**Robot vacuum and mop with self-emptying dock**

**Who and why**
- For households with hard floors, rugs and pets that want clean floors without daily emptying.
- Middle of the market: cost matters, but it must not feel cheap.
- 60,000 a year. We make household appliances, with our own plastics, metalworking, finishing and assembly lines. Outside suppliers cover castings, textiles, rubber, machined parts, electronics, cells and motors.

**Robot**
- Goes under furniture with 100 mm clearance; body at most 400 mm across, soft bristles apart
- At most 4 kg
- Finds its way and its dock in the dark; stops at stairs
- Cleans along skirting boards
- Travels at 0.25 m/s or more; blower suction at least 3,500 Pa
- Crosses rug edges and door strips 5 mm high
- Runs 2 hours on a charge in normal cleaning; recharges overnight (8 hours)
- Holds at least 0.2 l of dust and 0.2 l of water; must not drip while parked
- Hair, dust and damp are normal. The user clears brushes, bin and mop without tools.

**Dock**
- Stands free on the floor, with nothing fixed to the wall
- With the robot parked: at most 550 mm deep, 450 mm wide and 350 mm high, without the cord
- At most 6 kg
- Empties the robot by itself into a bag of at least 2 l, changed from above
- Still charges and empties when the robot arrives 2° askew
- At most 80 dB(A) at 1 m while emptying

**Mains and safety**
- 230 V, at most 1,050 W, double insulated
- Takes our stock two-core cord with an IEC 60320 C17 connector
- IEC 60335-2-2

**Design reasoning**

## What the brief asks in numbers

- **Pushing.** A 3.3 kg robot weighs 32 N. Rug drag of 15% is 5 N, and a wet cloth adds about 2 N, so the wheels must push 7 N.
- **Power.** Two hours on a 14.4 V, 5.2 Ah pack (75 Wh) allows 37 W on average.
- **Docking.** At 2° of heading error the robot's back, 172 mm from its centre, is 172 × sin 2° = 6 mm off. Contacts and emptying port must bear that.
- **Standing free.** The dock must not slide when the robot backs in.

## Three choices that set the layout

| Question | Chosen | Weighed against it | Why that loses |
|---|---|---|---|
| Finding the way | Lidar inside the body, behind a dark window in the bumper | Lidar turret on the roof | The head is 14.6 high. On a roof at 86, with a 2 mm cap, it makes 103, over the 100 limit |
| | | Camera | Needs light |
| Bag and suction motor | Stacked in a tower behind the robot | One behind the other on the floor | Robot and bay 357, motor housing 117, bag chamber 151: 625 deep against 550 |
| Wheel gearing, 56:1 | Three spur stages | Two stages of 7.5:1 | A 12-tooth pinion of module 0.8 needs a 90-tooth wheel, 72 across, larger than the 70 tyre |

The inside lidar gives up the view behind. The robot finds the dock by lidar, then backs in on a two-eyed infrared receiver and a two-beam beacon.

Two driven wheels stand near the middle, with a caster in front. The battery lies ahead of the wheels and partly balances the bin and tank behind them. The side brush is on the right and sweeps 14 mm past the body's side; the wall sensor is on that side too.

## Wheels that follow the floor

Each wheel's gear case is also its suspension arm, 57 mm from pivot to axle. It drops 27°, which lowers the wheel by 25 mm. A tension spring pulls it down with an estimated 17 N, still to be tested. At the wheel that is 17 × 23/57 = 7 N. Without the mop the lighter wheel carries an estimated 9.5 N, so on a level floor the arms rest on their upper stops.

| Drive | Needed | Available |
|---|---|---|
| Wheel | 7 N × 35 mm / 2 = 0.12 N m; onto a 5 mm strip at most 16 N × 18 mm = 0.29 N m more | 0.2 N m rated, 0.5 peak |
| Roller, 6.4:1 | 0.05 N m | 12 W at 8,000 rpm is 14 mN m; × 6.4 = 0.09 N m before losses |
| Side brush, 56:1 | 0.04 N m | 3 W at 10,000 rpm is 2.9 mN m; × 56 = 0.16 N m before losses |

At 0.5 N m the last wheel gear takes 0.5/0.0168 = 30 N on its teeth. Over 4.5 mm of face, with a form factor of 0.3, that is 28 MPa, under half of acetal's yield stress of about 65, which it bears for short pushes. If the whole robot rests on one wheel, 32 N acts 11.3 mm from the bearing's middle, and the 4 mm shaft sees 58 MPa there. Just behind the bearing, where it steps down to 3.6 mm, it sees 303 N mm / 4.6 mm³ = 66 MPa. Even soft C10C yields only at about 180.

## A roller that floats

A roller fixed to the body would lift the robot on every rug. This one hangs in a frame pivoted ahead of it, which rises 5 mm at the roller and presses on the floor only with its own weight. Rubber blades and bristle rows alternate in a V whose ends lead, so dirt moves to the throat in the middle. The gearbox is closed toward the roller by a sealed bearing, and a recess in the roller's end covers that bearing's boss against hair. Two thumb catches free the guard, and the roller tilts out.

## Water that stays in the tank

A wick would go on feeding the cloth while the robot is parked. A peristaltic pump pinches its tubes shut when it stops. It has one tube for each side of the mop.

## Emptying and charging

The dock's port seal is 10 mm wider than the bin's flap on each side, and the charging plates (12) and leaves (8) overlap until 10 mm of offset. Both therefore cover the 6 mm. Ramped ribs in the bay centre the robot.

Dirt leaves through a 32 × 18 port. The narrowest bore after it is about 23. A clear cover under the dock opens the channel if it clogs.

The motor sits below the bag and a foam filter, so it gets clean air. It is held in rubber cups and blows into a felt-lined tub. The air leaves through 314 holes of 3.2 mm, about 2,500 mm², six times the area of the bag's inlet spout.

## Pieces, materials and processes

At 60,000 a year a mould pays for every plastic piece.

| Family | Material | Process | What it asks of the shape |
|---|---|---|---|
| Robot covers, chassis, bin, bay liner | ABS | Injection moulding | 0.6° draft, 5° where steel shuts on steel |
| Dock shells, inner frame, bag chamber | ABS V0 | Injection moulding | 3.5 walls; slides for grilles and port |
| Motor housing | PBT-GF30 V0 | Injection moulding | Windows on a cone, so no slides |
| Gear cases and covers | PA6-GF30 | Injection moulding | Bearing seats and gear room in one core |
| Gears, caster | Acetal | Injection moulding | Recesses for even walls |
| Windows, channel cover | PC | Injection moulding | Recesses that leave along the pull |
| Tyres, roller sleeve, port seal | TPE | Injection moulding | Tyres moulded onto their hubs |
| Seals, keypad, motor cups | Silicone, EPDM | Pressed in moulds | Undercuts small enough to stretch off |
| Output shafts, 3 per product | Steel C10C | Cold heading, journals ground | Steps falling in one direction |
| Contacts | Brass, phosphor bronze | Stamping | Constant strip width |
| Cloth, felt, foams | Fabric, felt, foam | Die cutting | Flat outlines |

Motors, blower, lidar, pump, pack, bearings, supply and relay are bought. The four wheel and brush motors share one face and shaft, and so one pinion and one screw.

## Cables, assembly and service

The chassis looms plug in near the edges of one main board, with slack at the arms and the brush frame. The top cover gathers its leads on a key board and has a single loom with a service loop, so it can stand beside the robot while it is plugged in.

The chassis takes caster, cliff sensors, brush unit, wheel drives, blower, sensors and board from below and above. Then come top cover, bumper, battery and sole. With the mop and the side brush off, six screws in the sole free the battery. The dock's tower is built apart and held over the open base while its two leads and pressure hose are connected.

## Check against the brief

One change due before release is not yet in the model: it still has a mop plate that can't ride up over a strip.

| Target | Verdict |
|---|---|
| Under 100 mm clearance; 400 across | Met: 87 and 348; 360 over the side brush's rubber arms |
| Robot 4 kg, dock 6 kg | Estimated 3.3 and 5.3; to be weighed |
| Docked 550 × 450 × 350 | Met: 485 × 396 × 315; a straight cord connector needs room behind |
| Dark; stairs | To be tested; lidar, six cliff sensors |
| Skirting boards | Met on the right side only, where the bristles reach 14 past the body; the robot must keep walls on that side |
| 0.25 m/s | Met: 490°/s on a 35 radius is 0.30 |
| 3,500 Pa | Met: blower rated 4,000 |
| 5 mm strips | Dry: to be tested. The caster fork clears by 0.5, but the side brush's boss and the skids and wires of the roller's guard stand only 4.2, 2.8 and 2.4 above the floor, the guard about 1 lower once the roller has sunk in, and must ride over the strip. The caster's 10.5 radius wheel needs a run-up. With the mop on: missed, its plate is 3 above the floor. Before release the plate must be made to ride up over the strip; the room for that comes off its own ribs, sides and buttons, which fill the height up to bin and deck, and the pull over a strip is to be tested |
| 2 hours | To be tested. All motors at full rating draw 58 W or more, which gives at most 1.3 hours, so normal mode must throttle the blower |
| 8 hour recharge | To be tested: 5.2 Ah at 1 A is 5.2 hours plus the taper |
| Dust and water 0.2 l each | Met: about 0.28 each |
| No drips; cleaning without tools | Drips to be tested. Bin, mop, roller, caster and side brush come out by hand. A screw in the side brush would need a screwdriver, so a magnet in its hub holds it on the shaft's steel head, with an estimated 5 N against its weight of 0.07 N; its hold against hair and rugs is to be tested |
| Hair, dust, damp | To be tested. The wheels' gear cases and their covers have open holes at the shafts, so the 684 and 683 bearings there must be ordered sealed |
| Empties the robot by itself | To be tested. The silencer's felt is 6 thick, which leaves 6.7 under the middle of the motor housing's exhaust windows; felt of 12 would leave less than 1 and could choke the flow |
| Bag 2 l, from above | Met: 2.5 l |
| 2° askew | Met by geometry: 6 of 10 mm used |
| Free-standing | 11.4 N rated push on 52 N of dock needs friction of 0.22, and 0.55 at the drives' peak; rubber feet, to be tested. Tipping is still to be worked out: the rear feet stand 64 ahead of the dock's back |
| 80 dB(A) | To be tested; the felt of 6 damps less than one of 12 would |
| 230 V, 1,050 W, C17 cord | Cord met: C18 inlet. Power not shown: a 1,000 W motor plus 29 W out of the supply leaves 21 W for the supply's losses and the motor's tolerance, so the motor must be ordered with 1,000 W as its upper limit and the draw measured. Double insulation to be tested: motor and supply are class II |
| IEC 60335-2-2 | To be tested; the bag chamber stands above the motor, so the glow-wire test matters there. The dock empties with nobody watching, so the chamber is not plain ABS but ABS V0 like the dock shells, at a higher price per kilo |
| Middle price | Not costed; pieces, moulds and assembly must be priced before release |

design.py (build123d, millimetres) builds the pieces and their assembly, and ends with product, the parts list, where each made piece names the folder of its shop programs. Its other words: bodies: what moves as one, the first standing still; joins: how the copies of a body hold; joints: a tree, each at 0 in the pose drawn; stops: copies that meet at the end of a range; couples: gears, screws, belts and cables; followers: pushed along until they touch; rolls: how it runs on the floor; springs: their two ends; cables: drawn only; order: each copy with the way it comes from, and how far; show: about six seconds of the product at work; along: threaded on before the wire is fixed; bends: pressed aside as the other moves; limbs: a latch, tab or flap that bends as part of its piece; yearly: how many are made in a year; spec: the ratings, loads, sizes and flows of such a product; drives: what moves each axis. Part 1 of 5:

FILE: design.py
"""The robot faces -x."""

import math
from bisect import bisect
from functools import cache
from itertools import accumulate

from build123d import *


# A place is (x, y), an outline (x0, x1, y0, y1, corner radius), and a pair named _Z a bottom and a top.

# ---------------------------------------------------------------- sizes common to all mouldings
WALL, DRAFT, PLAY = 2.0, 0.6, 0.3
SHUT_DRAFT = 5  # where steel shuts on steel
FILLET, ROOT_FILLET = 1.0, 0.6  # inside corners between walls, and the roots of ribs and posts
BOSS_D, PILOT_D, CLEAR_D = 6.0, 2.3, 3.3  # for 2.9 thread-forming screws
SMALL_BOSS_D = 4.6  # for 2.2 thread-forming screws
SMALL_PILOT_D = 1.7
SMALL_CLEAR_D = 2.6
SIDES = (1, -1)  # the robot's right (+y) and left

# ---------------------------------------------------------------- robot skin
RAIL_R, BUMPER_R, BODY_R, HEIGHT = 175, 173, 172, 87
SOLE_Z = 10
SOLE_WALL = 2.5
SOLE_FLAT_R = 130
SOLE_RISE = 0.16
SOLE_FRONT_R = 165
SOLE_END = 79
BUMPER_END, BODY_START, BUMPER_TRAVEL = 10, 18, 4
STRIP_Z = (18.2, 20.2)
STRIP_R = 167
RAIL_END = -39
RAIL_Z = (22, 27.4)
WINDOW_Z = (28, 72)
WINDOW_END = -5
WINDOW_BEVEL = 0.6
WINDOW_TAB_Z = (45, 53)
WINDOW_KEY = (6, WINDOW_Z[1] - 0.2)  # half width and top
GATE_ROOM = 0.9  # over the pane's gate, for its vestige
LIDAR_BAND = (-54, 58, 0.4)  # a sunk band along the window's top: its ends' x, its foot, its depth
SENSOR_PANE = (-16, 16, 33, 51, 2)  # a dished pane to each side of the nose
SENSOR_PANE_ANGLE = 22.5
WALL_PANE = (-44, -21, 31, 63)  # x and z of the sunk pane over the wall sensor
MULLION_Y = 99  # posts behind the window
MULLION_W = 8
MULLION_Z = (25, 77)
STRIP_SCREWS = [(169, angle) for angle in (91, 150, 180, 210, 269)]  # radius, angle
RIPPLE = [(58, 86.4), (72, 84), (90, 82.6), (108, 83.6), (125, 85.2), (140, 85.2), (152, 84), (160, 82)]  # the top's section: radius, height
BELT_Z, LEDGE_Z = 69.5, 77.5  # where the top cover meets the walls, behind and in front
FLANGE_R = RIPPLE[-1][0] + 3.5  # the top cover's edge under the bumper
ISLAND_WELL = (-22, 47, -47, 47, 21)
ISLAND = (-12, 44, -43, 43, 17)
WELL_Z = 81
ISLAND_TOP = 85.4
KEYS = [(13, 15), (13, -15), (32, 0)]
KEY_D = 13
SLOT_Z = 48  # exhaust slots
SLOT_PITCH = 6
SLOT_H = 2.6
SLOT_X = (31, 115)
SLOT_STEP = 3
SLOT_WEBS = (49, 63, 76, 88, 99)
COVER_SCREWS = [(-7, 149), (-36, 67), (-131, 74)]
LABEL = (-82, -44, -48, 48, 3)
CLIFFS = [(155.5, 78.5, -1), (154, 116, 1), (155.5, 169, -1)]  # radius, angle, the end that the screw is at
CLIFF_SIZE = (11, 26, 6.3)
CLIFF_EAR = 16.5
DISH = (-91, 99)
DISH_R = 31
DISH_FLOOR_R = 16
DISH_Z = 17.5
DISH_RING = (13.8, 15.3, 16.3)  # round the side brush's hub: radii and foot
CASTER_COLLAR_Z = 8

# ---------------------------------------------------------------- chassis
DECK_Z = 20.5
DECK_TOP = 23.5
DECK_FRONT_R = 161.5
DECK_OPENING = -2
SPLIT_Z = 42
RIB = 2.4
TOWERS = [(-123, 95.5), (8, 155.5), (81, 141.5)]
TOWER_D = 10.6
CLIFF_WAY = (-2.2, 2.2, 5.5, 12.5, 1)  # over each cliff sensor; it passes a JST ZH 3-way plug, 6 x 3.4
PACK_WAY = (-74.5, -64, -66, -44, 2)
PACK = (-79, -41, -67.5, 67.5)
PACK_Z = (14.5, 52.5)
PACK_PAD = (28, 14, 3)  # 3 of foam in a gap of 2
PACK_PAD_Y = 56
BOARD = (-86, -16, -72, 72)
BOARD_Z = 59
BOARD_T = 1.6
BOARD_SCREWS = [(-78, 62), (-22, 62)]
KEY_BOARD = (-6, 42, -34, 34)
KEY_BOARD_Z = 72.4
KEY_BOARD_SCREWS = [(13, 29), (38, 15)]
TOP_WALL = 2.8
TOP_FRAME_R = 157
TOP_FRAME_Z = (76, 79)
TOP_FRAME_SCREWS = [(132, angle) for angle in (20, 100, 160, 200, 260, 340)]
RIM_LEADS = {"right contact": 36.5, "left contact": -36.5, "receiver": 5.5, "power button": -62}  # the y of their channels in the top frame
LEAD_WINDOW = (52, 70)
LEAD_Z = TOP_FRAME_Z[1] - 0.9
PLUGS = {"ZH": (1.5, 4.5), "PH": (2, 6), "XH": (2.5, 7), "VH": (3.96, 8.5)}  # JST series: pitch, and the socket's height
# The main board's sockets: place, number of pins and series. Those on the long edges lie along y.
SOCKETS = {
    "battery": (-58, -58.5, 3, "VH"), "left wheel": (-38, -67, 7, "PH"), "right wheel": (-36, 67, 7, "PH"), "side brush": (-64, 67, 2, "PH"),
    "wall sensor": (-52, 67, 3, "ZH"), "right middle cliff": (-81, 54, 3, "ZH"), "right front cliff": (-81, 45.5, 3, "ZH"),
    "right bump": (-81, 37, 3, "ZH"), "lidar": (-81, 28, 4, "ZH"), "line laser": (-81, 18.5, 4, "ZH"), "speaker": (-81, -28.5, 2, "PH"),
    "left bump": (-81, -37, 3, "ZH"), "left front cliff": (-81, -45.5, 3, "ZH"), "left middle cliff": (-81, -54, 3, "ZH"),
    "fan": (-21, 49, 4, "XH"), "bin and mop": (-21, 35, 4, "ZH"), "right rear cliff": (-21, 25, 3, "ZH"), "top": (-21, 0, 12, "PH"),
    "left rear cliff": (-21, -28, 3, "ZH"), "roller": (-21, -40, 2, "XH"), "pump": (-21, -50, 2, "PH"),
}
# These hang under the key board, which gathers all that the top cover carries into one loom.
KEY_SOCKETS = {"main": (1.5, 0, 12, "PH"), "charge": (24, 14, 2, "PH"), "receiver": (24, 0, 4, "ZH"), "power button": (24, -14, 2, "ZH")}
LOOM_R = 6.5
SWITCH_H = 5
KEY_GAP = 0.3
ISLAND_SCREWS = [(-4, 0), (30, 28), (30, -28)]
ISLAND_SEAT = (WELL_Z - 3.4, WELL_Z - 1.6)
SPOT_FACE = 0.9
LIDAR = (-124, 0)
LIDAR_Z = 46
LIDAR_SCREWS = [(-124, 29), (-124, -29), (-95, 0)]
LASER = (-161, -150, -19, 19)
LASER_Z = 33
LASER_SCREWS = [(-150, 25), (-150, -25)]
WALL_SENSOR = (-44, -26, 148, 156)
WALL_SENSOR_SCREW = (-21, 151.5)
SPEAKER = (-93, -104)
SPEAKER_SCREWS = [(-93, -85), (-93, -123)]
PUMP = (62, -126)
PUMP_SCREWS = [(62, -111), (62, -141)]
PUMP_TOP = 55
PUMP_INLET, PUMP_LEFT = (57, -123), (66, -130)  # upright barbs
PUMP_RIGHT = (67.5, -112.5, 51)  # the tip of a level barb
FOOT_Z = 31
FINGER = (-141, -138.5, 54, 67)
FINGER_TOP = 32
FLAG_Y = 55
BUMP_SPRING = (63, 26.7, 6, 14)  # y, z, diameter, fitted length
BUMP_SENSOR_SCREW = (-131, 45.5)
BUMP_WIRE = 0.4
FLAG_L = 7
BUFFER_X = -165.5
BUFFER_Y = (8, 42)
CONTACT_R, CONTACT_ANGLE, CONTACT_W = BODY_R - 0.3, 14, 12
CONTACT_SCREW_R = 165
CONTACT_Z = (70, 77)
CONTACT_T = 0.5
CONTACT_TAIL = 4
RECEIVER_SCREW = (158, 0)
POWER_ANGLE = -26
HALL = (114.5, 100)  # the screw of the strip that senses bin and mop plate
HALL_Y, HALL_Z = (89, 111), 28
MAGNET = (6, 3)
BIN_MAGNET, MOP_MAGNET = (125.7, HALL_Y[0], 27), (113.4, HALL_Y[1], 19.5)  # the middles of their tops

# ---------------------------------------------------------------- gearbox of the wheels and the side brush
STAGES = [(0.5, 14, 56), (0.6, 12, 48), (0.8, 12, 42)]  # module, pinion, wheel: 56 to 1
SHIFT = 0.3
BACKLASH = 0.14  # in modules
PRESSURE = math.radians(20)
CENTRES = [0, *accumulate(m * (a + b) / 2 for m, a, b in STAGES)]
LEVELS = [(2.6, 5.6), (6, 9.5), (9.9, 14.4)]  # the wheels' faces above the motor's seat
CASE_WALL = 1.8
CASE_FILLET = CASE_WALL / 2
CASE_H = 14.8
CASE_R = (15, 20.4)
END_PLAY = 0.2
CASE_SCREWS = [(-11.6, 0), (45.3, 16.9), (45.3, -16.9)]
CASE_EARS = [(22, 22.5), (22, -22.5)]
EAR_T = 3
PIN_D, PIN_L, IDLER_PIN_L, PIN_Z, GEAR_BORE, GEAR_RECESS = 2, 16, 14, 0.7, 2.2, 1.1
SHAFT_D, KNURL_D, HEAD_AF, HEAD_H = 4, 3.6, 7, 6
SMALL_BEARING = (4, 9, 4)  # 684
TAIL_BEARING = (3, 7, 3)  # 683
BUSH = (4, 7, 3)  # sintered; it takes the 683's seat in the side brush's cover
TAIL_Z = CASE_H - 0.4
GEAR_HUB_Z = (SMALL_BEARING[2] + END_PLAY, TAIL_Z - 0.6)
GEAR_GATE_R = 6  # on the web, clear of the tail bearing
COLLAR_BEARING = (8, 12, 3.5)  # MR128
COLLAR_BEARING_Z = -1.2
LARGE_BEARING = (8, 19, 6)  # 698
MOTOR_D = 24.4  # the face of a 370 can motor
MOTOR_PITCH = 17
MOTOR_PILOT = 6.5
MOTOR_SHAFT = 2
WHEEL_MOTOR_L, SIDE_MOTOR_L, ROLLER_MOTOR_L = 30.8, 18.5, 38
TRUNNION_D, TRUNNION_SHOULDER, SLEEVE_D = 6, 2.1, 27.8

# ---------------------------------------------------------------- wheels
WHEEL_X, WHEEL_R, TYRE_Y, TYRE_W, RIM_R, TREAD_H, BLOCKS = 5, 35, 107, 16.5, 29.5, 2.5, 20
ARM_Y, ARM_DROP, HUB_SOCKET = 124.5, 27, 8.5
# The output shaft's lengths from under its head: to the gear, to the tail bearing, and to its end
SHAFT_GEAR, SHAFT_TAIL, SHAFT_L = (ARM_Y - TYRE_Y - HUB_SOCKET + z for z in (GEAR_HUB_Z[0], TAIL_Z, TAIL_Z + TAIL_BEARING[2]))
ARM_TILT = math.degrees(math.asin((SPLIT_Z - WHEEL_R) / CENTRES[-1]))
PIVOT_X = WHEEL_X - CENTRES[-1] * math.cos(math.radians(ARM_TILT))
LUG_R, LUG_ANGLE, LUG_W, LUG_T = 23, 100, 8, 3.5
LUG_Y = ARM_Y + CASE_H - LUG_T / 2
WELL = (-68.5, 42, 106, 143.4)
ARCH_TOP, SHELF_Z, HOOK_X, HOOK_D, WHEEL_SPRING_D, WHEEL_WIRE = 73.5, 60.5, 32, 5, 7.5, 0.9
HOUSING_SCREWS = [(-74, 127), (47.5, 118), (32, 149)]
DROP_SWITCH_SCREW = (-64, 131)
DROP_SWITCH_X = -71
DROP_TRAVEL = 9
SOLE_WELL = [(-44, 105), (42, 105), (42, 126), (28, 126), (28, 143.5), (-44, 143.5)]

# ---------------------------------------------------------------- caster and side brush
CASTER = (-134, 0)
CASTER_R = 20.5
CASTER_TRAIL = 7
CASTER_WHEEL = (10.5, 17)  # radius, width
CASTER_TOP = 28
STEM_TOP = 40
CASTER_AXLE = (CASTER[0] + CASTER_TRAIL, 0, CASTER_WHEEL[0])
CASTER_AXLE_D = 3
CASTER_AXLE_L = 24
FORK_Z, FORK_TOP = 5.5, 24.5
FORK_LIP_Z = 12.6  # the bowl's edge behind the wheel, where its wall is 1 thick
STEM_Z = 2 * CASTER_WHEEL[0] + 1.5
STEM_L = 20
STEM_HEAD = (6.6, 1.4)
STEM_GROOVE_Z = STEM_TOP
STEM_GROOVE = (3.2, 1.1)
GRIP_BORE = 3
GRIP_CORD = 0.8
SIDE_BRUSH = (-96, 112)
SIDE_BOX_ANGLE = 85
BRUSH_R = 75
BRUSH_ARM_R = 40
BRUSH_HUB_R = 13
BRUSH_ANGLES = (92, 212, 332)
SIDE_BOX_Z = DECK_TOP + TRUNNION_SHOULDER + CASE_WALL + CASE_H
BRUSH_TOP = SIDE_BOX_Z - GEAR_HUB_Z[1] - SHAFT_GEAR  # under the shaft's head
SIDE_TAIL_Z = SIDE_BOX_Z - BRUSH_TOP - SHAFT_L  # in its case
BRUSH_HUB_Z = (4.2, 16.5)
BRUSH_ARM = (5, 3.6)  # width, thickness
BRUSH_ARM_Z = (10, 3.2)  # its middle at the hub and at its end
TUFT_T = 1.5
TUFT_Z = TUFT_T / 2  # the middle of the bristles where they lie on the floor

# ---------------------------------------------------------------- roller and its frame
ROLLER_X = 37
ROLLER_R = 20
ROLLER_HALF = 85
CORE_D = (20, 23)
VANES = 3  # of rubber, with a row of bristles between each two
ROW = (12.6, 14.1, 1.6, 82)  # the rows' backing: radii, thickness, half length
TUFT_PITCH = 4
VANE_T = 1.4
VANE_TWIST = -75  # the ends of each V lead as the roller sweeps backward, and gather the dirt to the throat
SLEEVE_GRIP = 0.25
FRAME_R = 21.7
FRAME_Z = 7
FRAME_Y = (-86, 100)
FRAME_END = 76
FRAME_PIVOT_X = -14
# Degrees above and below the place where the roller just touches a level floor. The frame's weight, 2 N, sinks it from there until blades and
# bristles are bent back by about 1; its stop lies 1.8 down.
FLOAT, SINK = 5.5, 2
THROAT = (26, 42, -24, 24)  # z and y, inside
BELLOWS_X = (66, 80, 83.1)  # its cuff's end, and its lip's root and edge
BELLOWS_LIP = (-31.5, 31.5, 17.5, 48, 9)  # y and z of that edge
ROLLER_STAGE = (0.8, 20, 32)  # with the first stage 6.4 to 1
TRAIN_ANGLE = 148
ROLLER_MOTOR_D = 27.7
ROLLER_CENTRES = [0, CENTRES[1], CENTRES[1] + ROLLER_STAGE[0] * sum(ROLLER_STAGE[1:]) / 2]
ROLLER_CASE_H, ROLLER_CASE_R, DRIVE_SQUARE = 11.6, 17, 6
ROLLER_CASE_Z = (4.9, 6.2)  # its flat floor
HAIR_LIP = 1.5  # the core's end reaches so far over the gear case's boss
ROLLER_CASE_SCREWS = [(-12.6, 0), (29.2, 13.3), (29.2, -13.3)]
FRAME_SCREWS = [(28, -79), (46, -79)]
FRAME_BOSS_Z = 48.5
ROLLER_BEARING_Y = ROLLER_HALF - 1 - LARGE_BEARING[2]
GUARD = (12.5, 77, -102, 103, 2)
GUARD_Z = 3.5
GUARD_MOUTH = (19, 55, -85, 85, 2)
WIRE_Y, WIRE_Z, WIRE_W = 32, 2.5, 1.8
SKID_X, SKID_Y, SKID_Z = (14, 30, 66, 70), (87, 101), 2.8
CATCH_X, CATCH_Y, CATCH_TRAVEL, POCKET_Y, BARB, ARM_W = 68.5, 42, 3, 72, 0.8, 7.5
BOLT = (-4, 4, -11, 7)  # about the catch, y outward
BOLT_Z = (FRAME_Z + 0.2, FRAME_Z + 5.2)
BOLT_NOSE = 3.5
CATCH_BOSS = (0, 3.5)
CATCH_SPRING = (3.2, 0.3, 9)  # diameter, wire, fitted length
CATCH_SPRING_Z = FRAME_Z + 1.8
GUARD_HOOK = (10.4, 60)  # x of its face, y
GUARD_HOOK_Z = 14.5
LIP_X = 58.4
LIP_T = 1
LIP_Z = (1.2, 6)  # the squeegee behind the roller; it meets the floor once the frame has sunk onto its roller

# ---------------------------------------------------------------- bin, fan and mop
BIN_X = 82
BIN_Y = (-118, 70.5)
BIN_Z = (13, 67)
BIN_R = 171.5
WING = (120, 119)
TANK_Y = -29  # the divider
FILTER_Y = (39, 42, 54, 58)  # the faces of sponge, filter and gasket
FILTER_END = 158
FILTER_SQUEEZE = 1
FILTER_HATCH = (BIN_X + WALL + 0.2, FILTER_END + 1.5, FILTER_Y[0] - 0.3, FILTER_Y[3] + 0.3, 0.6)  # as wide as the bin inside
FILTER_TAB = (95, 109, FILTER_Y[3] - 2, 65, 1.5)
DOOR = (88, 160, -22.5, 32, 6)  # over the dust chamber
DOOR_Z, DOOR_GAP = 62, 1.3  # the foot of its collar, and the room for its seal
DOOR_SEAL_TOP = BIN_Z[1] + 0.8
DOOR_SEAL_FOOT, DOOR_LIP_Z = DOOR_Z + 1, DOOR_Z + 2.5  # the seal's foot, and the top of its lip
DOOR_GRIP = (112, 136, -12, 16, 5)
DOOR_WALL = 1.6  # round the grip's well
FILL_D = 16
INLET = (-22, 22, 27, 43, 3)
INLET_FLAP = (-25, 25, 24.5, 63, 3)
INLET_STUDS = [(-15, 60), (15, 60)]
OUTLET = (28, 48, 88, 107, 3)
PORT = (-16, 16, 18, 36, 3)
FLAP = (-19, 19, 16, 43.5, 3)
FLAP_STUDS = [(-11, 40.5), (11, 40.5)]
VALVE = (-110, 17.6)
FILL = (108, -75)
LATCH_X = 137.5
LATCH_Y = 93
LATCH_W = 11
LATCH_PAD_H = 13
GRIP_H = 29
BAY_Y = BIN_Y[0] + 0.2
SOCKET_BARB = (72.5, VALVE[0])
SOCKET_SCREW = (74, VALVE[0] - 7.5)
FAN = (86, 106)
FAN_R = 30
FAN_Z = (51.5, 68)
IMPELLER_R = 26  # 74 m/s at its rim
NOZZLE = (56, 74, 140)
PLENUM = (70, 110, 88, 124, 11)
PLENUM_Z = (DECK_TOP, 50)
EXHAUST_END = 146
EXHAUST_FOAM = (38, 44, 4)
FOAM_AT = (168, 70.5)  # radius and angle
GASKET_T = 2
SPOUT_END = BIN_Y[1] + 2.5
DUCT_BOSS_TOP = 32
FAN_SCREWS = [(86, 131), (63, 97)]
DUCT_SCREWS = [(80, 112), (100, 108)]
MOP_R = 171
MOP_Z = (3, 12.6)
MOP_X = 80
MOP_EAR = (66, 108, 138)
CLOTH_END = 150
CLOTH_T = 4  # in a gap of 3, so that the robot leans on its pile with the 2 to 4 N that the wheel springs leave
MOP_BUTTON = (95, 11.6)
BUTTON_D = 12.6
BARREL_D = 17.2
MOP_ARM_Y = 128
MOP_ARM_T = 1.8
STEM_OFFSET = 4
BUTTON_SEAT = 133
BUTTON_TRAVEL = 0.8
DRIP = (84.4, 127.5)
GUTTER = (81, 87.8, 131.2)
MOP_OUTLET = (84.4, 65)

# ---------------------------------------------------------------- dock skin
MOUTH_X, WAIST_X, DOCK_TOP, DOCK_SOLE, SHELL = 34, 218, 315, 3, 3.5
SEAM_Z = 56.5  # at the mouth
SEAM_RISE = 0.066  # its climb toward the back
SEAM_GAP = 0.6
# Sections: height at the mouth, climb, front, back, half width at the waist, flare toward the mouth, fullness in front and behind.
SEAM_ROW = (SEAM_Z, SEAM_RISE, -60, 310, 171, 0.19, 6, 4)
BOOT_ROWS = [SEAM_ROW, (85, 0.045, -50, 309.6, 166, 0.2, 6, 4), (108, 0.02, -32, 309.2, 161.5, 0.19, 5.8, 4),
             (123, 0.005, -11, 309, 158.5, 0.17, 5.5, 4),
             (132, 0, 12, 308.8, 156.5, 0.15, 5.1, 4), (138, 0, 35, 308.7, 155, 0.13, 4.7, 4), (145, 0, 58, 308.6, 153.5, 0.1, 4.2, 4),
             (155, 0, 80, 308.4, 151.5, 0.08, 3.8, 3.95),
             (168, 0, 97, 308.2, 149, 0.06, 3.5, 3.9), (186, 0, 110, 307.8, 145, 0.04, 3.3, 3.85), (204, 0, 118, 307.4, 141.5, 0.03, 3.1, 3.8),
             (224, 0, 122.5, 307, 137.5, 0.02, 3, 3.7),
             (250, 0, 125.5, 306.4, 132, 0.01, 2.9, 3.6), (280, 0, 127.5, 305.7, 125.5, 0, 2.85, 3.5), (DOCK_TOP, 0, 129, 305, 118, 0, 2.8, 3.4)]
HULL_ROWS = [(DOCK_SOLE, 0, -48, 270, 151, 0.27, 6, 3.2), (7, 0.005, -52, 281, 156, 0.25, 6, 3.2), (14, 0.015, -55, 292, 161.5, 0.225, 6, 3.3),
             (24, 0.03, -57, 301, 166.5, 0.205, 6, 3.5), (38, 0.047, -59, 307, 169.5, 0.194, 6, 3.75), SEAM_ROW]
GRILLE_START = (192.5, 58.5)  # x and z
GRILLE_PITCH = (5.4, 5.2)
GRILLE_COUNT = (16, 10)
GRILLE_D = 3.2
SHELL_SCREWS = [(68, 183.5), (173, 169.6)]
RECESS_D = 9
LID_Z = 309
LID_RIM = 2.6
LID_TAB = (124, 22)  # its tip and half width

# ---------------------------------------------------------------- dock inside
BAY_R, BAY_TOP, LINER, DOCK_FLOOR = 178, 95, 3.5, DOCK_SOLE + SHELL
LINER_SCREWS = [(175, 72), (114, 150)]
LINER_LUG_Z = 16
LINER_X = MOUTH_X + 1.5
GUIDE = (BODY_R + PLAY, 50, 21, 24.4)  # ribs that centre and stop the robot: radius, angle of their inner end, bottom, top
SEAL = (-29, 29, 14.8, 45.5, 3)  # 10 wider each side than the bin's flap, or 3.3 degrees of the robot's heading
SEAL_WALL = 1.8
BEACON_WINDOW = (-22, 22, 66, 80, 4)
BEACON_X = 183
BEACON_SCREW_Z = 88
LEAF = (8, 0.3)  # width, thickness
LEAF_SEAT = BAY_TOP + 0.5
LEAF_SCREW_R, LEAF_TAIL, LEAF_LEG_R = 180.6, 2.6, 185
LEAF_STEP = CONTACT_Z[1] - 0.8
LEAF_FOOT = CONTACT_Z[0] + 0.5
LEAF_TIP = CONTACT_R - 0.3
LEAF_FREE = 8  # degrees that its leg leans into the bay when the robot is away
BEACON_EAR = (BEACON_X + 2, BEACON_X + 3.5)
CHANNEL = (186, 218, -127, 38, 6)
CHANNEL_TOP = 50
REBATE = (183.5, 229, -137, 48, 6)
REBATE_Z = 7.5
CHANNEL_SCREWS = [(224, -105), (224, -45), (224, 15), (202, 43.5), (202, -132.5)]
RISER = (202, -112.5)
RISER_D = 29.6
RISER_WALL = 1.8
SPOUT_D = 27
BAG_INLET_Z = 232
DUCT_GASKET = (RISER_D - 0.4, 36, 4)  # bore, outside and thickness; squeezed by 1.1
RISER_FOOT = CHANNEL_TOP + LINER + 2.9
CHAMBER = (147, 291, -92, 92, 42)
CHAMBER_Z = (166, 306)
DOCK_FILLET, DOCK_ROOT_FILLET = 1.8, 0.9  # inside corners of the thick walls, and the roots of their ribs
CHAMBER_HEEL = 3  # the radius round its foot, which leaves the motor housing's rim a flat seat
TUB_TOP = CHAMBER_Z[0] + CHAMBER_HEEL + 3
CHAMBER_SCREWS = [(200, 101), (238, 101)]
LID_UNDER, LID_SPIGOT = DOCK_TOP - LINER, 0.5
MOTOR_AT = (232, 0)
POT_Z = (56, 120)
POT_R = (40, 55)
POT_SCREWS = [(63, angle) for angle in (70, 140, 220, 290)]
MOTOR_Z = (POT_Z[0] + LINER + 3, 69, 125, CHAMBER_Z[0] - 5)  # the dock motor's tail, body, fan shroud and top
FILTER_R = 42
FILTER_H = 6
BAG_SWITCH_SCREW = (202, -79.5)
BAG_WAY, BAG_WAY_D = (226, -72), 8  # it passes a JST ZH 3-way plug, 6 x 3.4
TAP, TAP_L = (214, 70), 7  # the pressure tap, between bag and fan
COLLAR_SEAT = CHAMBER[2] + 1.8
COLLAR_SEAT_Z = (200, BAG_INLET_Z + 22)
COLLAR = (-18, 18, CHAMBER[2] + 4.5, CHAMBER[2] + 6.5)
COLLAR_FOOT = CHAMBER_Z[0] + 12.5
BAG_TRAVEL = 2
BRACKET_T = 2.5
BRACKET_TOP = CHAMBER_Z[0] + SHELL + FILTER_H + BRACKET_T
BAG_FLOOR = BRACKET_TOP + 8
BAG_GAP = 5.5  # to the chamber's wall
BAG_RIBS, BAG_RIB_TOP = [angle for angle in range(0, 360, 30) if angle not in (240, 270)], 280
SUPPLY = (234, 272, -44, 44)
SUPPLY_SCREWS = [(253, 49), (253, -49)]
RELAY = (237, 261, -110, -74)
RELAY_SCREWS = [(249, -69), (249, -115)]
UNIT_Z = 15
DOCK_BOARD = (190, 246, 66, 126)
DOCK_BOARD_SCREWS = [(194.5, 70.5), (241.5, 70.5), (194.5, 121.5), (241.5, 121.5)]
INNER_X = 80
INNER_Z = BAY_TOP + LINER + PLAY
INNER_LEGS = [(150, 140), (240, 134)]
LEG_D = 13.4
FELT_T = 6  # leaves room under the motor housing's windows
# No two of the dock board's sockets take the same plug.
DOCK_SOCKETS = {"supply": (241, 84, 2, "XH"), "relay": (241, 96, 2, "ZH"), "contacts": (195, 82, 2, "PH"), "beacon": (195, 94, 5, "PH"),
                "bag switch": (195, 107, 3, "ZH")}
PRESSURE_SENSOR = (228, 114, 10)  # on the dock board: place, and the height of its port
INLET_W, INLET_H, INLET_L = 27, 20, 19
INLET_AT = (SEAM_ROW[3] - INLET_L, SEAM_Z + SEAM_RISE * (SEAM_ROW[3] - MOUTH_X) - INLET_H / 2)  # the terminals' x and z
INLET_FOOT = INLET_AT[1] - INLET_H / 2
INLET_SCREWS = [(296, 19), (296, -19)]
FEET = [(105, 160), (246, 98)]


# ================================================================ features
ACROSS = Plane((0, 0, 0), x_dir=(0, 0, 1), z_dir=(0, 1, 0))  # sketch (z, x), extrude along y
ALONG = Plane.YZ  # sketch (y, z), extrude along x


def polar(radius, degrees, about=(0, 0)):
    return about[0] + radius * math.cos(math.radians(degrees)), about[1] + radius * math.sin(math.radians(degrees))


def both(*points):
    """The points and their mirror images on the left side."""
    return [(x, side * y) for x, y in points for side in SIDES]


def rect(x0, x1, y0, y1, r=0):
    x0, x1, y0, y1 = *sorted((x0, x1)), *sorted((y0, y1))
    return [(x0, y0, r), (x1, y0, r), (x1, y1, r), (x0, y1, r)]


def mirrored(corners):
    return [(c[0], -c[1], *c[2:]) for c in reversed(corners)]


def outline(corners, inset=0.0, z=0.0):
    """A closed sketch through corners (x, y) or (x, y, radius), anticlockwise, offset inward by inset."""
    spots, runs = [Vector(c[0], c[1], z) for c in corners], []
    for k, corner in enumerate(corners):
        a, b = (spots[k] - spots[k - 1]).normalized(), (spots[(k + 1) % len(spots)] - spots[k]).normalized()
        inward = Vector(-a.Y - b.Y, a.X + b.X) / (1 + a.dot(b))
        tip, hand = spots[k] + inward * inset, math.copysign(1, a.cross(b).Z)
        if len(corner) > 2 and corner[2]:
            r = max(corner[2] - hand * inset, 0.2)
            reach = r * abs(a.cross(b).Z) / (1 + a.dot(b))
            runs.append((tip - a * reach, tip + (inward - inward.normalized()) * (hand * r), tip + b * reach))
        else:
            runs.append((tip,))
    edges = []
    for run, following in zip(runs, runs[1:] + runs[:1]):
        edges += [Edge.make_three_point_arc(*run)] if len(run) > 1 else []
        edges += [Edge.make_line(run[-1], following[0])] if (run[-1] - following[0]).length > 1e-6 else []
    return Wire(edges)


def lean(height, draft=DRAFT):
    return abs(height) * math.tan(math.radians(draft))


def pad(corners, z0, z1, draft=DRAFT, inset=0.0, on=Plane.XY):
    """An outline extruded from z0 to z1; it narrows toward z1 by the draft."""
    if not draft:
        return on * Solid.extrude(Face(outline(corners, inset, z0)), (0, 0, z1 - z0))
    return on * Solid.make_loft([outline(corners, inset, z0), outline(corners, inset + lean(z1 - z0, draft), z1)], ruled=True)


def peg(at, d, z0, z1, draft=DRAFT, on=Plane.XY):
    """A round post or hole, d across at z0, that narrows toward z1 by the draft."""
    base = Plane((*at, z0), x_dir=(0.6, 0.8, 0), z_dir=(0, 0, z1 - z0))
    return on * (Solid.make_cone(d / 2, d / 2 - lean(z1 - z0, draft), abs(z1 - z0), base) if draft else Solid.make_cylinder(d / 2, abs(z1 - z0),
        base))


def rib(a, b, thick, z0, z1, draft=DRAFT, on=Plane.XY):
    """A straight wall from a to b, with that thickness at its root z0."""
    across = Vector(a[1] - b[1], b[0] - a[0]).normalized() * (thick / 2)
    return pad([(p.X, p.Y) for p in (Vector(*a) - across, Vector(*b) - across, Vector(*b) + across, Vector(*a) + across)], z0, z1, draft, on=on)


def section_rz(profile):
    """A sketch in the plane through the z axis, from corners (r, z) or (r, z, radius)."""
    return Plane.XZ * Face(outline(profile))


def turned(profile, at=(0, 0), start=0, sweep=360):
    """Corners (r, z) revolved about an upright axis."""
    return Pos(*at) * Rot(0, 0, start) * Solid.revolve(section_rz(profile), sweep, Axis.Z)


def slab(x0=-600, x1=600, y0=-600, y1=600, z0=-600, z1=600):
    """A box by its limits; those left out lie far away."""
    (x0, x1), (y0, y1), (z0, z1) = sorted((x0, x1)), sorted((y0, y1)), sorted((z0, z1))
    return Solid.make_box(x1 - x0, y1 - y0, z1 - z0, Plane((x0, y0, z0)))


def edges_at(shape, z):
    return shape.edges().filter_by_position(Axis.Z, z - 0.01, z + 0.01)


def eased(solid, z, r=FILLET):
    """The solid with its edges at the height z rounded."""
    return solid.fillet(r, edges_at(solid, z))


def blended(a, b, r=FILLET):
    """Two solids as one, with a fillet along the line where they meet."""
    whole = a.fuse(b)
    return whole.fillet(r, new_edges(a, b, combined=whole))


def rooted(wall, z, r=FILLET):
    """A wall or post that stands on the plane z, or hangs from it, with a fillet round its root."""
    plate = slab(z0=z, z1=z + math.copysign(5, z - wall.center().Z))
    stand = wall.fuse(plate)
    return stand.fillet(r, [edge for edge in edges_at(stand, z) if edge.center().length < 500]).cut(plate)


def join(*solids):
    add(list(solids))


def cut(*solids):
    add(list(solids), mode=Mode.SUBTRACT)


def keep(solid):
    add(solid, mode=Mode.INTERSECT)


def clipped(solid, *limits):
    for limit in limits:
        solid = solid & limit
    return solid


# ================================================================ robot: chassis and covers
def cliff_places():
    """Each cliff sensor's place under the deck: x points outward or inward, and its screw lies toward +y."""
    return [Pos(*polar(r, side * angle), DECK_Z) * Rot(0, 0, side * angle + (0 if side * end > 0 else 180)) for r, angle, end in CLIFFS
            for side in SIDES]


def spot(place, x=0, y=0, z=0):
    return tuple((place * Pos(x, y, z)).position)


def side_box():
    """The side brush's gearbox lies with its motor up."""
    return Plane((*polar(-CENTRES[-1], SIDE_BOX_ANGLE, SIDE_BRUSH), SIDE_BOX_Z), x_dir=(*polar(1, SIDE_BOX_ANGLE), 0), z_dir=(0, 0, -1)).location


def sided(corners, side):
    return corners if side > 0 else mirrored(corners)


def ring_wall(outer, z0, z1, thick=RIB, root=0):
    """root: the fillet inside its foot."""
    slope, inner = lean(z1 - z0), outer - thick
    foot = [(inner, z0, root), (inner - 2 * root, z0), (inner - 2 * root, z0 - 1), (outer, z0 - 1)] if root else [(inner, z0)]
    return turned([*foot, (outer, z0), (outer - slope, z1), (inner + slope, z1)])


def deck_posts():
    """The screw posts that stand on the deck: place, height of the top, pilot hole."""
    large = [(at, SPLIT_Z) for at in both(*HOUSING_SCREWS)] + [(at, LIDAR_Z) for at in LIDAR_SCREWS]
    large += [(spot(side_box(), *at)[:2], SIDE_BOX_Z - CASE_H) for at in CASE_EARS] + [(at, FOOT_Z) for at in SPEAKER_SCREWS + PUMP_SCREWS]
    small = [(at, LASER_Z) for at in LASER_SCREWS] + [(WALL_SENSOR_SCREW, SPLIT_Z)] + [(at, FOOT_Z) for at in both(BUMP_SENSOR_SCREW)]
    small += [(at, BOARD_Z) for at in both(BOARD_SCREWS[1])] + [(HALL, HALL_Z)]
    return [(*post, PILOT_D) for post in large] + [(*post, SMALL_PILOT_D) for post in small]


def rear_tower(side, inset, z0, z1):
    """The rear towers run out into the flanks."""
    (x, y), r = TOWERS[2], TOWER_D / 2
    place = Pos(x, side * y) * Rot(0, 0, side * math.degrees(math.atan2(y, x)))
    return place * pad([(-r, -r, r - 0.1), (BODY_R - math.hypot(x, y) - 1.5 - inset, -r), (BODY_R - math.hypot(x, y) - 1.5 - inset, r),
                        (-r, r, r - 0.1)], z0, z1, inset=inset)


def chassis_rooms():
    """What is cored from below: the battery well, the caster's dome and the screw towers."""
    return [eased(pad(rect(*PACK, 2), DECK_Z - 1, PACK_Z[1], inset=-1), PACK_Z[1]),
            eased(peg(CASTER, 2 * CASTER_R + 4, DECK_Z - 1, CASTER_TOP + 0.1, 2), CASTER_TOP + 0.1),
            *[peg(at, TOWER_D - 3.2, DECK_Z - 1, BELT_Z - WALL) for at in both(*TOWERS[:2])],
            *[rear_tower(side, 1.5, DECK_Z - 1, BELT_Z - WALL) for side in SIDES]]


def deck_walls():
    """What stands on the deck with a fillet round its root: the bin's guides, the wheel wells, the battery well, the caster's dome and the towers."""
    roof, dome = PACK_Z[1] + WALL, CASTER_TOP + WALL
    return [rib((BIN_X, BAY_Y - RIB / 2), (BIN_X + 48, BAY_Y - RIB / 2), RIB, DECK_TOP, BIN_Z[1]) & peg((0, 0), 2 * BODY_R - 1, DECK_TOP, HEIGHT),
            rib((PLENUM[1] + 2, BIN_Y[1] + 0.6 + RIB / 2), (WING[0] - 1, BIN_Y[1] + 0.6 + RIB / 2), RIB, DECK_TOP, BIN_Z[1]),
            rib((WING[0] - 1 - RIB / 2, BIN_Y[1] + 2), (WING[0] - 1 - RIB / 2, BIN_Y[1] + 14), RIB, DECK_TOP, BIN_Z[1] - 4),
            *[pad(sided(rect(*WELL, 2), side), DECK_TOP, SPLIT_Z, inset=-RIB) for side in SIDES],
            eased(pad(rect(*PACK, 2), DECK_TOP, roof, inset=-1 - WALL), roof, FILLET + WALL),
            eased(peg(CASTER, 2 * CASTER_R + 8, DECK_TOP, dome, 2), dome, FILLET + WALL),
            *[peg(at, TOWER_D, DECK_TOP, BELT_Z) for at in both(*TOWERS[:2])], *[rear_tower(side, 0, DECK_TOP, BELT_Z) for side in SIDES]]


def exhaust_slots():
    """Seven slots in each flank, with webs that stand back from the skin."""
    tools, heart, shallow = [], peg((0, 0), 2 * BODY_R - 7, 0, HEIGHT, 0), peg((0, 0), 2 * BODY_R - 2.6, 0, HEIGHT, 0)
    webs = [clipped(slab(x - 0.7, x + 0.7, 100, 200), shallow) for x in SLOT_WEBS]
    for k in range(-3, 4):
        z, x0, x1 = SLOT_Z + k * SLOT_PITCH, SLOT_X[0] + abs(k) * SLOT_STEP, SLOT_X[1] - abs(k) * SLOT_STEP
        tools.append(pad(rect(z - SLOT_H / 2, z + SLOT_H / 2, x0, x1, SLOT_H / 2 - 0.1), BODY_R + 2, 120, 0, on=ACROSS).cut(heart, *webs).solid())
    return tools + [tool.mirror(Plane.XZ) for tool in tools]


def make_chassis():
    rear, walls, posts = slab(x0=BODY_START), deck_walls(), deck_posts()
    bay = [(BIN_X - 2, BAY_Y), (200, BAY_Y), (200, WING[1] + 0.6), (WING[0] - 1, WING[1] + 0.6), (WING[0] - 1, BIN_Y[1] + 0.6),
           (BIN_X - 2, BIN_Y[1] + 0.6)]
    spring_y, _, spring_d, spring_l = BUMP_SPRING
    under = [*[spot(place, y=CLIFF_EAR)[:2] for place in cliff_places()], SOCKET_SCREW]
    with BuildPart() as chassis:
        join(peg((0, 0), 2 * DECK_FRONT_R, DECK_Z, DECK_TOP, 0), peg((0, 0), 2 * BODY_R, DECK_Z, DECK_TOP, 0) & rear)
        # Two buffers take the bumper's knocks
        join(*[peg((BUMPER_TRAVEL, 0), 2 * (BUMPER_R - 2.05), DECK_Z, DECK_TOP, 0) & slab(BUFFER_X, -150, side * BUFFER_Y[0], side * BUFFER_Y[1])
               for side in SIDES])
        # Flanks, their returns, and the low wall behind the bumper
        join(ring_wall(BODY_R, DECK_TOP, BELT_Z, 2.8, FILLET) & pad(rect(BODY_START, 200, -200, 200), DECK_TOP, HEIGHT),
             (ring_wall(DECK_FRONT_R, DECK_TOP, BELT_Z, root=FILLET)
              & pad(rect(-200, BODY_START + 2, -200, 200), DECK_TOP, HEIGHT)).cut(pad(rect(-200, -14, -200, 200), HEIGHT, SPLIT_Z - 1)),
             *[pad(sided(rect(BODY_START, BODY_START + RIB, DECK_FRONT_R - 3, BODY_R - 2), side), DECK_TOP, BELT_Z) for side in SIDES])
        cut(pad(bay, DECK_TOP, HEIGHT, -DRAFT), pad(bay, DECK_TOP, 0, 0), pad(rect(-170, -150, LASER[2] - 2, LASER[3] + 2), HEIGHT, LASER_Z - 2),
            pad(rect(SIDE_BRUSH[0] - 26, SIDE_BRUSH[0] + 15, SIDE_BRUSH[1] - 10, 160), DECK_TOP, HEIGHT, -DRAFT),
            pad(rect(BIN_X, 200, BIN_Y[0] - 3.6, BIN_Y[0] + 1), BIN_Z[1], HEIGHT, -DRAFT),
            pad(rect(DECK_OPENING, BIN_X, -WELL[2] + RIB, WELL[2] - RIB), DECK_Z, DECK_TOP, 0))
        # The fillets keep off the bin's bay, the brush frame's stop and the deck's edge
        free = peg((0, 0), 2 * DECK_FRONT_R - RIB, DECK_TOP, DECK_TOP + WALL, 0).fuse(peg((0, 0), 2 * BODY_R - RIB, DECK_TOP, DECK_TOP + WALL, 0) & rear)
        free = free.cut(pad(bay, DECK_TOP, HEIGHT, 0, -RIB / 2), slab(FRAME_PIVOT_X, BIN_X, -WELL[2] + RIB / 2, WELL[2] - RIB / 2))
        join(*walls, rooted(peg(CASTER, 2 * SHAFT_D, CASTER_TOP + 1, STEM_TOP), CASTER_TOP + WALL))
        join(*[rooted(wall, DECK_TOP) & free for wall in walls])
        join(*[rooted(peg(at, pilot * 2.6 + 2 * lean(top - DECK_TOP), DECK_TOP, top), DECK_TOP, ROOT_FILLET) for at, top, pilot in posts],
             *[peg(at, SMALL_BOSS_D, PACK_Z[1] + 0.5, BOARD_Z) for at in both(BOARD_SCREWS[0])],
             *[peg(at, BOSS_D, DECK_TOP, FOOT_Z) for at in both(*COVER_SCREWS)],
             *[rib((x, side * y), (min(max(x, WELL[0]), WELL[1]), side * min(y, WELL[3])), wide, DECK_TOP, top) for side in SIDES
               for (x, y), wide, top in (*[(at, BOSS_D + 0.2, SPLIT_Z) for at in HOUSING_SCREWS], (COVER_SCREWS[0], BOSS_D - 0.2, FOOT_Z))],
             *[peg(at, SMALL_BOSS_D, DECK_TOP, DECK_TOP + 4.5) for at in under],
             *[pad(sided(rect(FINGER[1] + 8, FINGER[1] + spring_l + WALL, spring_y - spring_d / 2 - 1.5, spring_y + spring_d / 2 + 1.5), side),
                   DECK_TOP, FINGER_TOP - 1) for side in SIDES])
        cut(*chassis_rooms(), *[pad(sided(rect(*WELL, 2), side), DECK_Z - 1, SPLIT_Z + 1, -DRAFT) for side in SIDES],
            *[pad(sided(rect(FINGER[1] + 7, FINGER[1] + spring_l, spring_y - spring_d / 2 - 0.2, spring_y + spring_d / 2 + 0.2), side), DECK_TOP,
                  FINGER_TOP, -DRAFT) for side in SIDES])
        # Saddles, pilot holes and ways for cables and tubes
        holes = [tool for side in SIDES for tool in saddles(side)] + [peg(at, CLEAR_D, BELT_Z - 3, BELT_Z + 1, 0) for at in both(*TOWERS)]
        for at, top, pilot in posts:
            holes.append(peg(at, pilot, top, max(top - 9, DECK_Z - 1)))
            holes += [peg(at, pilot + 0.9, DECK_Z, min(top - 10.5, DECK_Z + 7 * (pilot + 0.9)))] if top > DECK_Z + 15 else []
        holes += [peg(at, SMALL_PILOT_D, BOARD_Z, PACK_Z[1] + 0.9) for at in both(BOARD_SCREWS[0])] + [peg(at, PILOT_D, DECK_Z, FOOT_Z - 1.5)
            for at in both(*COVER_SCREWS)]
        holes += [peg(at, SMALL_PILOT_D, DECK_Z, FOOT_Z) for at in under]
        through = [(at, CLEAR_D) for at in DUCT_SCREWS] + [(SIDE_BRUSH, HEAD_AF + 3), (spot(side_box())[:2], TRUNNION_D + 0.4),
                                                           *[(at, 4) for at in (SOCKET_BARB, *both(DRIP))]]
        holes += [place * pad(rect(*CLIFF_WAY), 0, DECK_TOP - DECK_Z + FILLET, 0) for place in cliff_places()]
        holes += [peg(at, d, DECK_Z, DECK_TOP, 0) for at, d in through] + [peg(CASTER, SHAFT_D + 0.35, CASTER_TOP, STEM_TOP),
            pad(rect(*PACK_WAY), PACK_Z[1] - 1, PACK_Z[1] + 3, 0)]
        for side in SIDES:
            holes += [pad(sided(rect(FINGER[0], FINGER[1] + BUMPER_TRAVEL + PLAY, FINGER[2] - PLAY, FINGER[3] + PLAY), side), DECK_Z, DECK_TOP, 0),
                      pad(sided(rect(FINGER[1], FINGER[1] + BUMPER_TRAVEL + FLAG_L + 0.5, FINGER[2] - PLAY, FLAG_Y + 1.2), side), DECK_Z, DECK_TOP,
                          0),
                      pad(sided(rect(MOP_BUTTON[0] - 4.3, MOP_BUTTON[0] + 4.3, MOP_ARM_Y - 1.5, MOP_ARM_Y + WALL), side), DECK_Z, DECK_TOP, 0)]
        cut(*holes)
        cut(*exhaust_slots())
    return chassis.part


def saddles(side):
    """The seats of a wheel arm and of the brush frame, half in the chassis and half in the wheel housing."""
    seats = [(PIVOT_X, SLEEVE_D, WELL[2]), (PIVOT_X, TRUNNION_D, WELL[3] + RIB), (FRAME_PIVOT_X, TRUNNION_D, WELL[2])]
    return [peg((SPLIT_Z, x), d + PLAY, side * (y + 1), side * (y - RIB - 1), 0, ACROSS) for x, d, y in seats]


def sole_z(radius):
    return SOLE_Z + SOLE_RISE * max(radius - SOLE_FLAT_R, 0)


def dish(wall=0.0):
    """The hollow that the side brush turns in."""
    return Solid.make_loft([Wire.make_circle(DISH_R + 2 * wall, Plane((*DISH, SOLE_Z - 0.5 + wall / 2))),
                            Wire.make_circle(DISH_FLOOR_R + wall, Plane((*SIDE_BRUSH, DISH_Z + wall)))], ruled=True)


def sole_below(lift=0.0):
    return turned([(0, -30), (260, -30), (260, sole_z(260) + lift), (SOLE_FLAT_R, SOLE_Z + lift), (0, SOLE_Z + lift)])


def caster_collar():
    """A low crescent behind the caster, which runs out into the sole at its sides."""
    r, top = CASTER_R + 2.7, SOLE_Z + 1.2
    ramp = prism([(CASTER_COLLAR_Z, CASTER[0] + r), (CASTER_COLLAR_Z, CASTER[0] + 2 * r), (top, CASTER[0] + 2 * r), (top, CASTER[0])], -2 * r, 2 * r)
    return turned([(0, CASTER_COLLAR_Z), (r, CASTER_COLLAR_Z), (r + 4.6, top), (0, top)], CASTER) & ramp

def make_bottom_cover():
    rim, wide, long = DECK_Z - 0.2, CLIFF_SIZE[0] / 2 + PLAY, CLIFF_SIZE[1] / 2 + PLAY
    with BuildPart() as cover:
        revolve(section_rz([(0, SOLE_Z), (SOLE_FLAT_R, SOLE_Z), (BODY_R - 2.5, sole_z(BODY_R - 2.5)), (BODY_R - 0.2, rim - 2), (BODY_R, rim),
                            (BODY_R - WALL, rim), (BODY_R - 3, sole_z(BODY_R - 3) + WALL),
                            (SOLE_FLAT_R, SOLE_Z + SOLE_WALL), (0, SOLE_Z + SOLE_WALL)]), Axis.Z)
        join(*[tool.cut(sole_below(1))
               for tool in [dish(WALL), *[peg(at, 11, SOLE_Z, DECK_Z, 3) for at in both(*COVER_SCREWS)],
                            peg(CASTER, 2 * CASTER_R + 7, SOLE_Z, DECK_Z - 1.5, 2)]])
        join(*[rib((x, -y), (x, y), 1.2, SOLE_Z + 1, z)
               for x, y, z in ((PACK[0] - 3, 62, DECK_Z - 0.5), (PACK[1] + 3, 58, DECK_Z - 0.5), (-14, 98, DECK_Z - 0.5))],
             caster_collar())
        cut(slab(x1=BODY_START).cut(peg((0, 0), 2 * SOLE_FRONT_R, 0, HEIGHT, 0)), slab(x0=SOLE_END),
            slab(x0=GUARD[0] - 1.5, y0=GUARD[2] - 3.5, y1=GUARD[3] + 2.5), dish(),
            *[pad(rect(x - 3, x + 5, y - 7, y + 7), 0, DECK_TOP, 0) for x, y in both(GUARD_HOOK)],
            *[pad(sided(SOLE_WELL, side), 0, DECK_TOP, 0) for side in SIDES], peg(CASTER, 2 * CASTER_R + 3.2, CASTER_COLLAR_Z - 1, DECK_Z, 2),
            peg(SIDE_BRUSH, HEAD_AF + 4, 0, DECK_TOP, 0),
            *[peg(polar(*at, (BUMPER_TRAVEL / 2, 0)), 10, STRIP_Z[0] - 1.2, DECK_Z, 0) for at in STRIP_SCREWS[1:4]],
            pad(rect(*LABEL), SOLE_Z, SOLE_Z + 0.4, 0), *[place * pad(rect(-wide, wide, -long, long, 1), -12, 1, 0) for place in cliff_places()],
            *[peg(at, 7.4, SOLE_Z - 1, DECK_Z - WALL, 3) for at in both(*COVER_SCREWS)],
            *[peg(at, CLEAR_D, SOLE_Z, DECK_TOP, 0) for at in both(*COVER_SCREWS)])
        join(turned(rect_rz(*DISH_RING, DISH_Z + 0.5), SIDE_BRUSH))
    return cover.part


def crown(drop, edge_r, foot):
    """The rippled top, lowered by drop, solid down to foot."""
    crest = [(r, z - drop) for r, z in RIPPLE[:-1]] + [(edge_r, RIPPLE[-1][1] - drop / 2)]
    with BuildSketch(Plane.XZ) as sketch:
        with BuildLine():
            Spline(*crest, tangents=((1, 0), (1, -0.5)))
            Polyline(crest[-1], (edge_r + 0.3, foot), (0, foot), (0, crest[0][1]), crest[0])
        make_face()
    return Solid.revolve(sketch.sketch.face(), 360, Axis.Z)


def contact_places():
    """Both charging contacts face straight outward."""
    return [Rot(0, 0, side * CONTACT_ANGLE) for side in SIDES]


def contact_notches():
    """In the rear rim: for the two contacts, the docking receiver and the power button."""
    notch = lambda wide: pad(rect(RIPPLE[-1][0] + 1.5, 180, -wide / 2, wide / 2), CONTACT_Z[1], BELT_Z - 1, -3)
    return [*[place * notch(CONTACT_W + 0.4) for place in contact_places()], notch(16.4), Rot(0, 0, POWER_ANGLE) * notch(12.4)]


def contact_screws():
    return both(polar(CONTACT_SCREW_R, CONTACT_ANGLE))


def rim_screws():
    return [*contact_screws(), RECEIVER_SCREW, polar(RECEIVER_SCREW[0], POWER_ANGLE)]


def skirt_edge():
    """The inner edge of the rear rim's two end walls: it leans away from the flange, since the mould shuts along it"""
    return [(FLANGE_R, LEDGE_Z), (FLANGE_R + lean(LEDGE_Z - BELT_Z, SHUT_DRAFT), BELT_Z)]


def make_top_cover():
    edge = RIPPLE[-1][0]
    hanging = [(at, BELT_Z, PILOT_D) for at in both(*TOWERS)] + [(at, CONTACT_Z[1], SMALL_PILOT_D) for at in rim_screws()]
    with BuildPart() as cover:
        join(crown(0, edge, LEDGE_Z), peg((0, 0), 2 * FLANGE_R, LEDGE_Z, LEDGE_Z + WALL, 0))
        cut(crown(TOP_WALL, edge - 2.4, LEDGE_Z - 1))
        # Behind the bumper a rim rises again and comes down to the flanks
        outside = [(edge + 2, LEDGE_Z + 1), *skirt_edge(), (BODY_R - 0.5, BELT_Z), (BODY_R - 0.7, 82), (BODY_R - 3, 85), (edge + 2.4, 84.5)]
        hollow = [(edge + 1, LEDGE_Z), (edge + 1, BELT_Z - 1), (BODY_R - 2.5, BELT_Z - 1), (BODY_R - 2.7, 81.3), (BODY_R - 4, 82.8),
                  (edge + 4.3, 82.6), (edge + 4, LEDGE_Z)]
        join((turned(outside) & pad(rect(BODY_START, 200, -200, 200), BELT_Z, HEIGHT)).cut(turned(hollow)
            & pad(rect(BODY_START + WALL, 200, -200, 200), BELT_Z - 1, HEIGHT)))
        join(pad(rect(*ISLAND_WELL), RIPPLE[0][1] - 1, WELL_Z - WALL, 3, -WALL),
             *[peg(at, pilot * 2.6, 83.4, z).cut(peg((0, 0), 2 * edge + 5.6, 82.3, HEIGHT, 0)) for at, z, pilot in hanging],
             *[rib((LATCH_X, y), (math.sqrt((BODY_R - 1.8) ** 2 - y * y), y), 1.6, 83, BELT_Z) for y in (LATCH_Y - 2.5, LATCH_Y + 2.5)],
             *[peg(at, SMALL_BOSS_D, WELL_Z - 1, KEY_BOARD_Z + BOARD_T) for at in both(*KEY_BOARD_SCREWS)],
             *[peg(polar(*at), SMALL_BOSS_D, 83.5, TOP_FRAME_Z[1]) for at in TOP_FRAME_SCREWS],
             *[peg(at, 8, WELL_Z - 1, ISLAND_SEAT[0]) for at in ISLAND_SCREWS])
        cut(pad(rect(*ISLAND_WELL), HEIGHT, WELL_Z, 3),
            *[peg(at, pilot, z, min(z + 9, 83.6 if at in contact_screws() else 82.1)) for at, z, pilot in hanging],
            *[peg(at, SMALL_PILOT_D, KEY_BOARD_Z, WELL_Z - 0.9) for at in both(*KEY_BOARD_SCREWS)], *[peg(at, 5, 70, HEIGHT, 0) for at in KEYS],
            *[peg(at, SMALL_CLEAR_D, 70, HEIGHT, 0) for at in ISLAND_SCREWS],
            *[peg(at, SMALL_BOSS_D + PLAY, WELL_Z, ISLAND_SEAT[1], 0) for at in ISLAND_SCREWS], *contact_notches(),
            *[peg(polar(*at), SMALL_PILOT_D, TOP_FRAME_Z[1], 84) for at in TOP_FRAME_SCREWS])
    return cover.part


def make_top_frame():
    """Stiffens the glossy top from inside. Its ribs hold the bin down and stop the brush frame;
    channels in its top take the rim's leads over the bin."""
    z0, z1 = TOP_FRAME_Z
    stop = polar(math.hypot(ROLLER_X - FRAME_PIVOT_X, SPLIT_Z - ROLLER_R),
                 FLOAT - math.degrees(math.atan2(SPLIT_Z - ROLLER_R, ROLLER_X - FRAME_PIVOT_X)), (FRAME_PIVOT_X, SPLIT_Z))
    reliefs = [(FAN, 50), *[(at, 9) for at in both(*TOWERS[:2])], *[(at, 16) for at in rim_screws()]]
    with BuildPart() as frame:
        join(peg((0, 0), 2 * TOP_FRAME_R, z1, z0, 0), ring_wall(TOP_FRAME_R - 8, z0, z0 - 4, 1.6),
             *[rib((BIN_X + 4, y), (BIN_X + 48, y), 1.5, z0, BIN_Z[1] + WALL + 0.25) for y in (-55, 20)],
             rib((stop[0] - 5, 58), (stop[0] + 5, 58), 2, z0, stop[1] + FRAME_R + WALL))
        cut(pad(rect(*KEY_BOARD, 6), z1, z0 - 1, 0, -4), *[peg(at, d, z1, BELT_Z, -DRAFT) for at, d in reliefs],
            *[peg(polar(*at), SMALL_CLEAR_D, z1, z0, 0) for at in TOP_FRAME_SCREWS],
            *[peg(polar(*at), 5, z0, z0 + SPOT_FACE, 0) for at in TOP_FRAME_SCREWS])
        for y in RIM_LEADS.values():
            cut(pad(rect(LEAD_WINDOW[0], BODY_R, y - 1.6, y + 1.6), z1, 2 * LEAD_Z - z1, 0), pad(rect(*LEAD_WINDOW, y - 3, y + 3, 1), z1, z0, 0),
                pad(rect(math.sqrt((TOP_FRAME_R - 6) ** 2 - y * y), BODY_R, y - 3, y + 3, 1), z1, z0, 0))
    return frame.part


def make_button_island():
    with BuildPart() as island:
        join(pad(rect(*ISLAND), WELL_Z, ISLAND_TOP, 3))
        fillet(island.edges().group_by(Axis.Z)[-1], 0.8)
        cut(pad(rect(*ISLAND), WELL_Z, ISLAND_TOP - 1.5, 3, 1.5))
        join(*[peg(at, SMALL_BOSS_D, ISLAND_TOP - 1, ISLAND_SEAT[1]) for at in ISLAND_SCREWS])
        cut(*[peg(at, SMALL_PILOT_D, ISLAND_SEAT[1], ISLAND_TOP - 0.7) for at in ISLAND_SCREWS],
            *[peg(at, KEY_D + 0.6, WELL_Z, HEIGHT, 0) for at in KEYS])
    return island.part


def make_keypad():
    web = 0.8
    with BuildPart() as keypad:
        with BuildSketch(Plane.XY.offset(WELL_Z)):
            Polygon(*KEYS, align=None)
            offset(amount=KEY_D / 2 + 2.5)
        extrude(amount=web)
        join(*[peg(at, KEY_D, WELL_Z + web, ISLAND_TOP + 0.2) for at in KEYS], *[peg(at, KEY_D + 3, WELL_Z, ISLAND_TOP - 1.5, 0) for at in KEYS])
        cut(*[peg(at, KEY_D + 0.8, WELL_Z, WELL_Z + 1.8, 20) for at in KEYS])
        join(*[peg(at, 4, WELL_Z + 2, KEY_BOARD_Z + BOARD_T + SWITCH_H + KEY_GAP) for at in KEYS])
    return keypad.part


def window_band(grow=0.0, outer=BUMPER_R + 3, inner=BUMPER_R - 6):
    """The window's opening, bevelled so that the pane seats from outside."""
    (z0, z1), edge = WINDOW_Z, lambda r: WINDOW_BEVEL * (r - BUMPER_R) + grow
    return turned([(inner, z0 - edge(inner)), (outer, z0 - edge(outer)), (outer, z1 + edge(outer)), (inner, z1 + edge(inner))], start=90,
                  sweep=180) & pad(
        rect(-200, 200, z0 - 10, z1 + 0.01 + 2, 5), WINDOW_END + grow, -200, 0, on=ALONG)


def window_key(grow=0.0):
    """A square stretch of the upper edge, which centres the pane."""
    half, top = WINDOW_KEY
    return slab(-180, -160, -half - grow, half + grow, top - 5, top + grow)


def gate_pocket():
    """Behind the edge of the window's opening, where the pane has its gate."""
    half, top = WINDOW_KEY
    x = 0.3 - window_face(top)
    section = [(top - 0.1, x), (top + GATE_ROOM, x + 0.7), (top + GATE_ROOM + 0.1, x + 4), (top - 1, x + 4)]
    return pad(section, -half, half, 0, on=ACROSS) & pad(rect(0.5 - half, half - 0.5, 0, HEIGHT), x - 1, x + 5, -SHUT_DRAFT, on=ALONG)
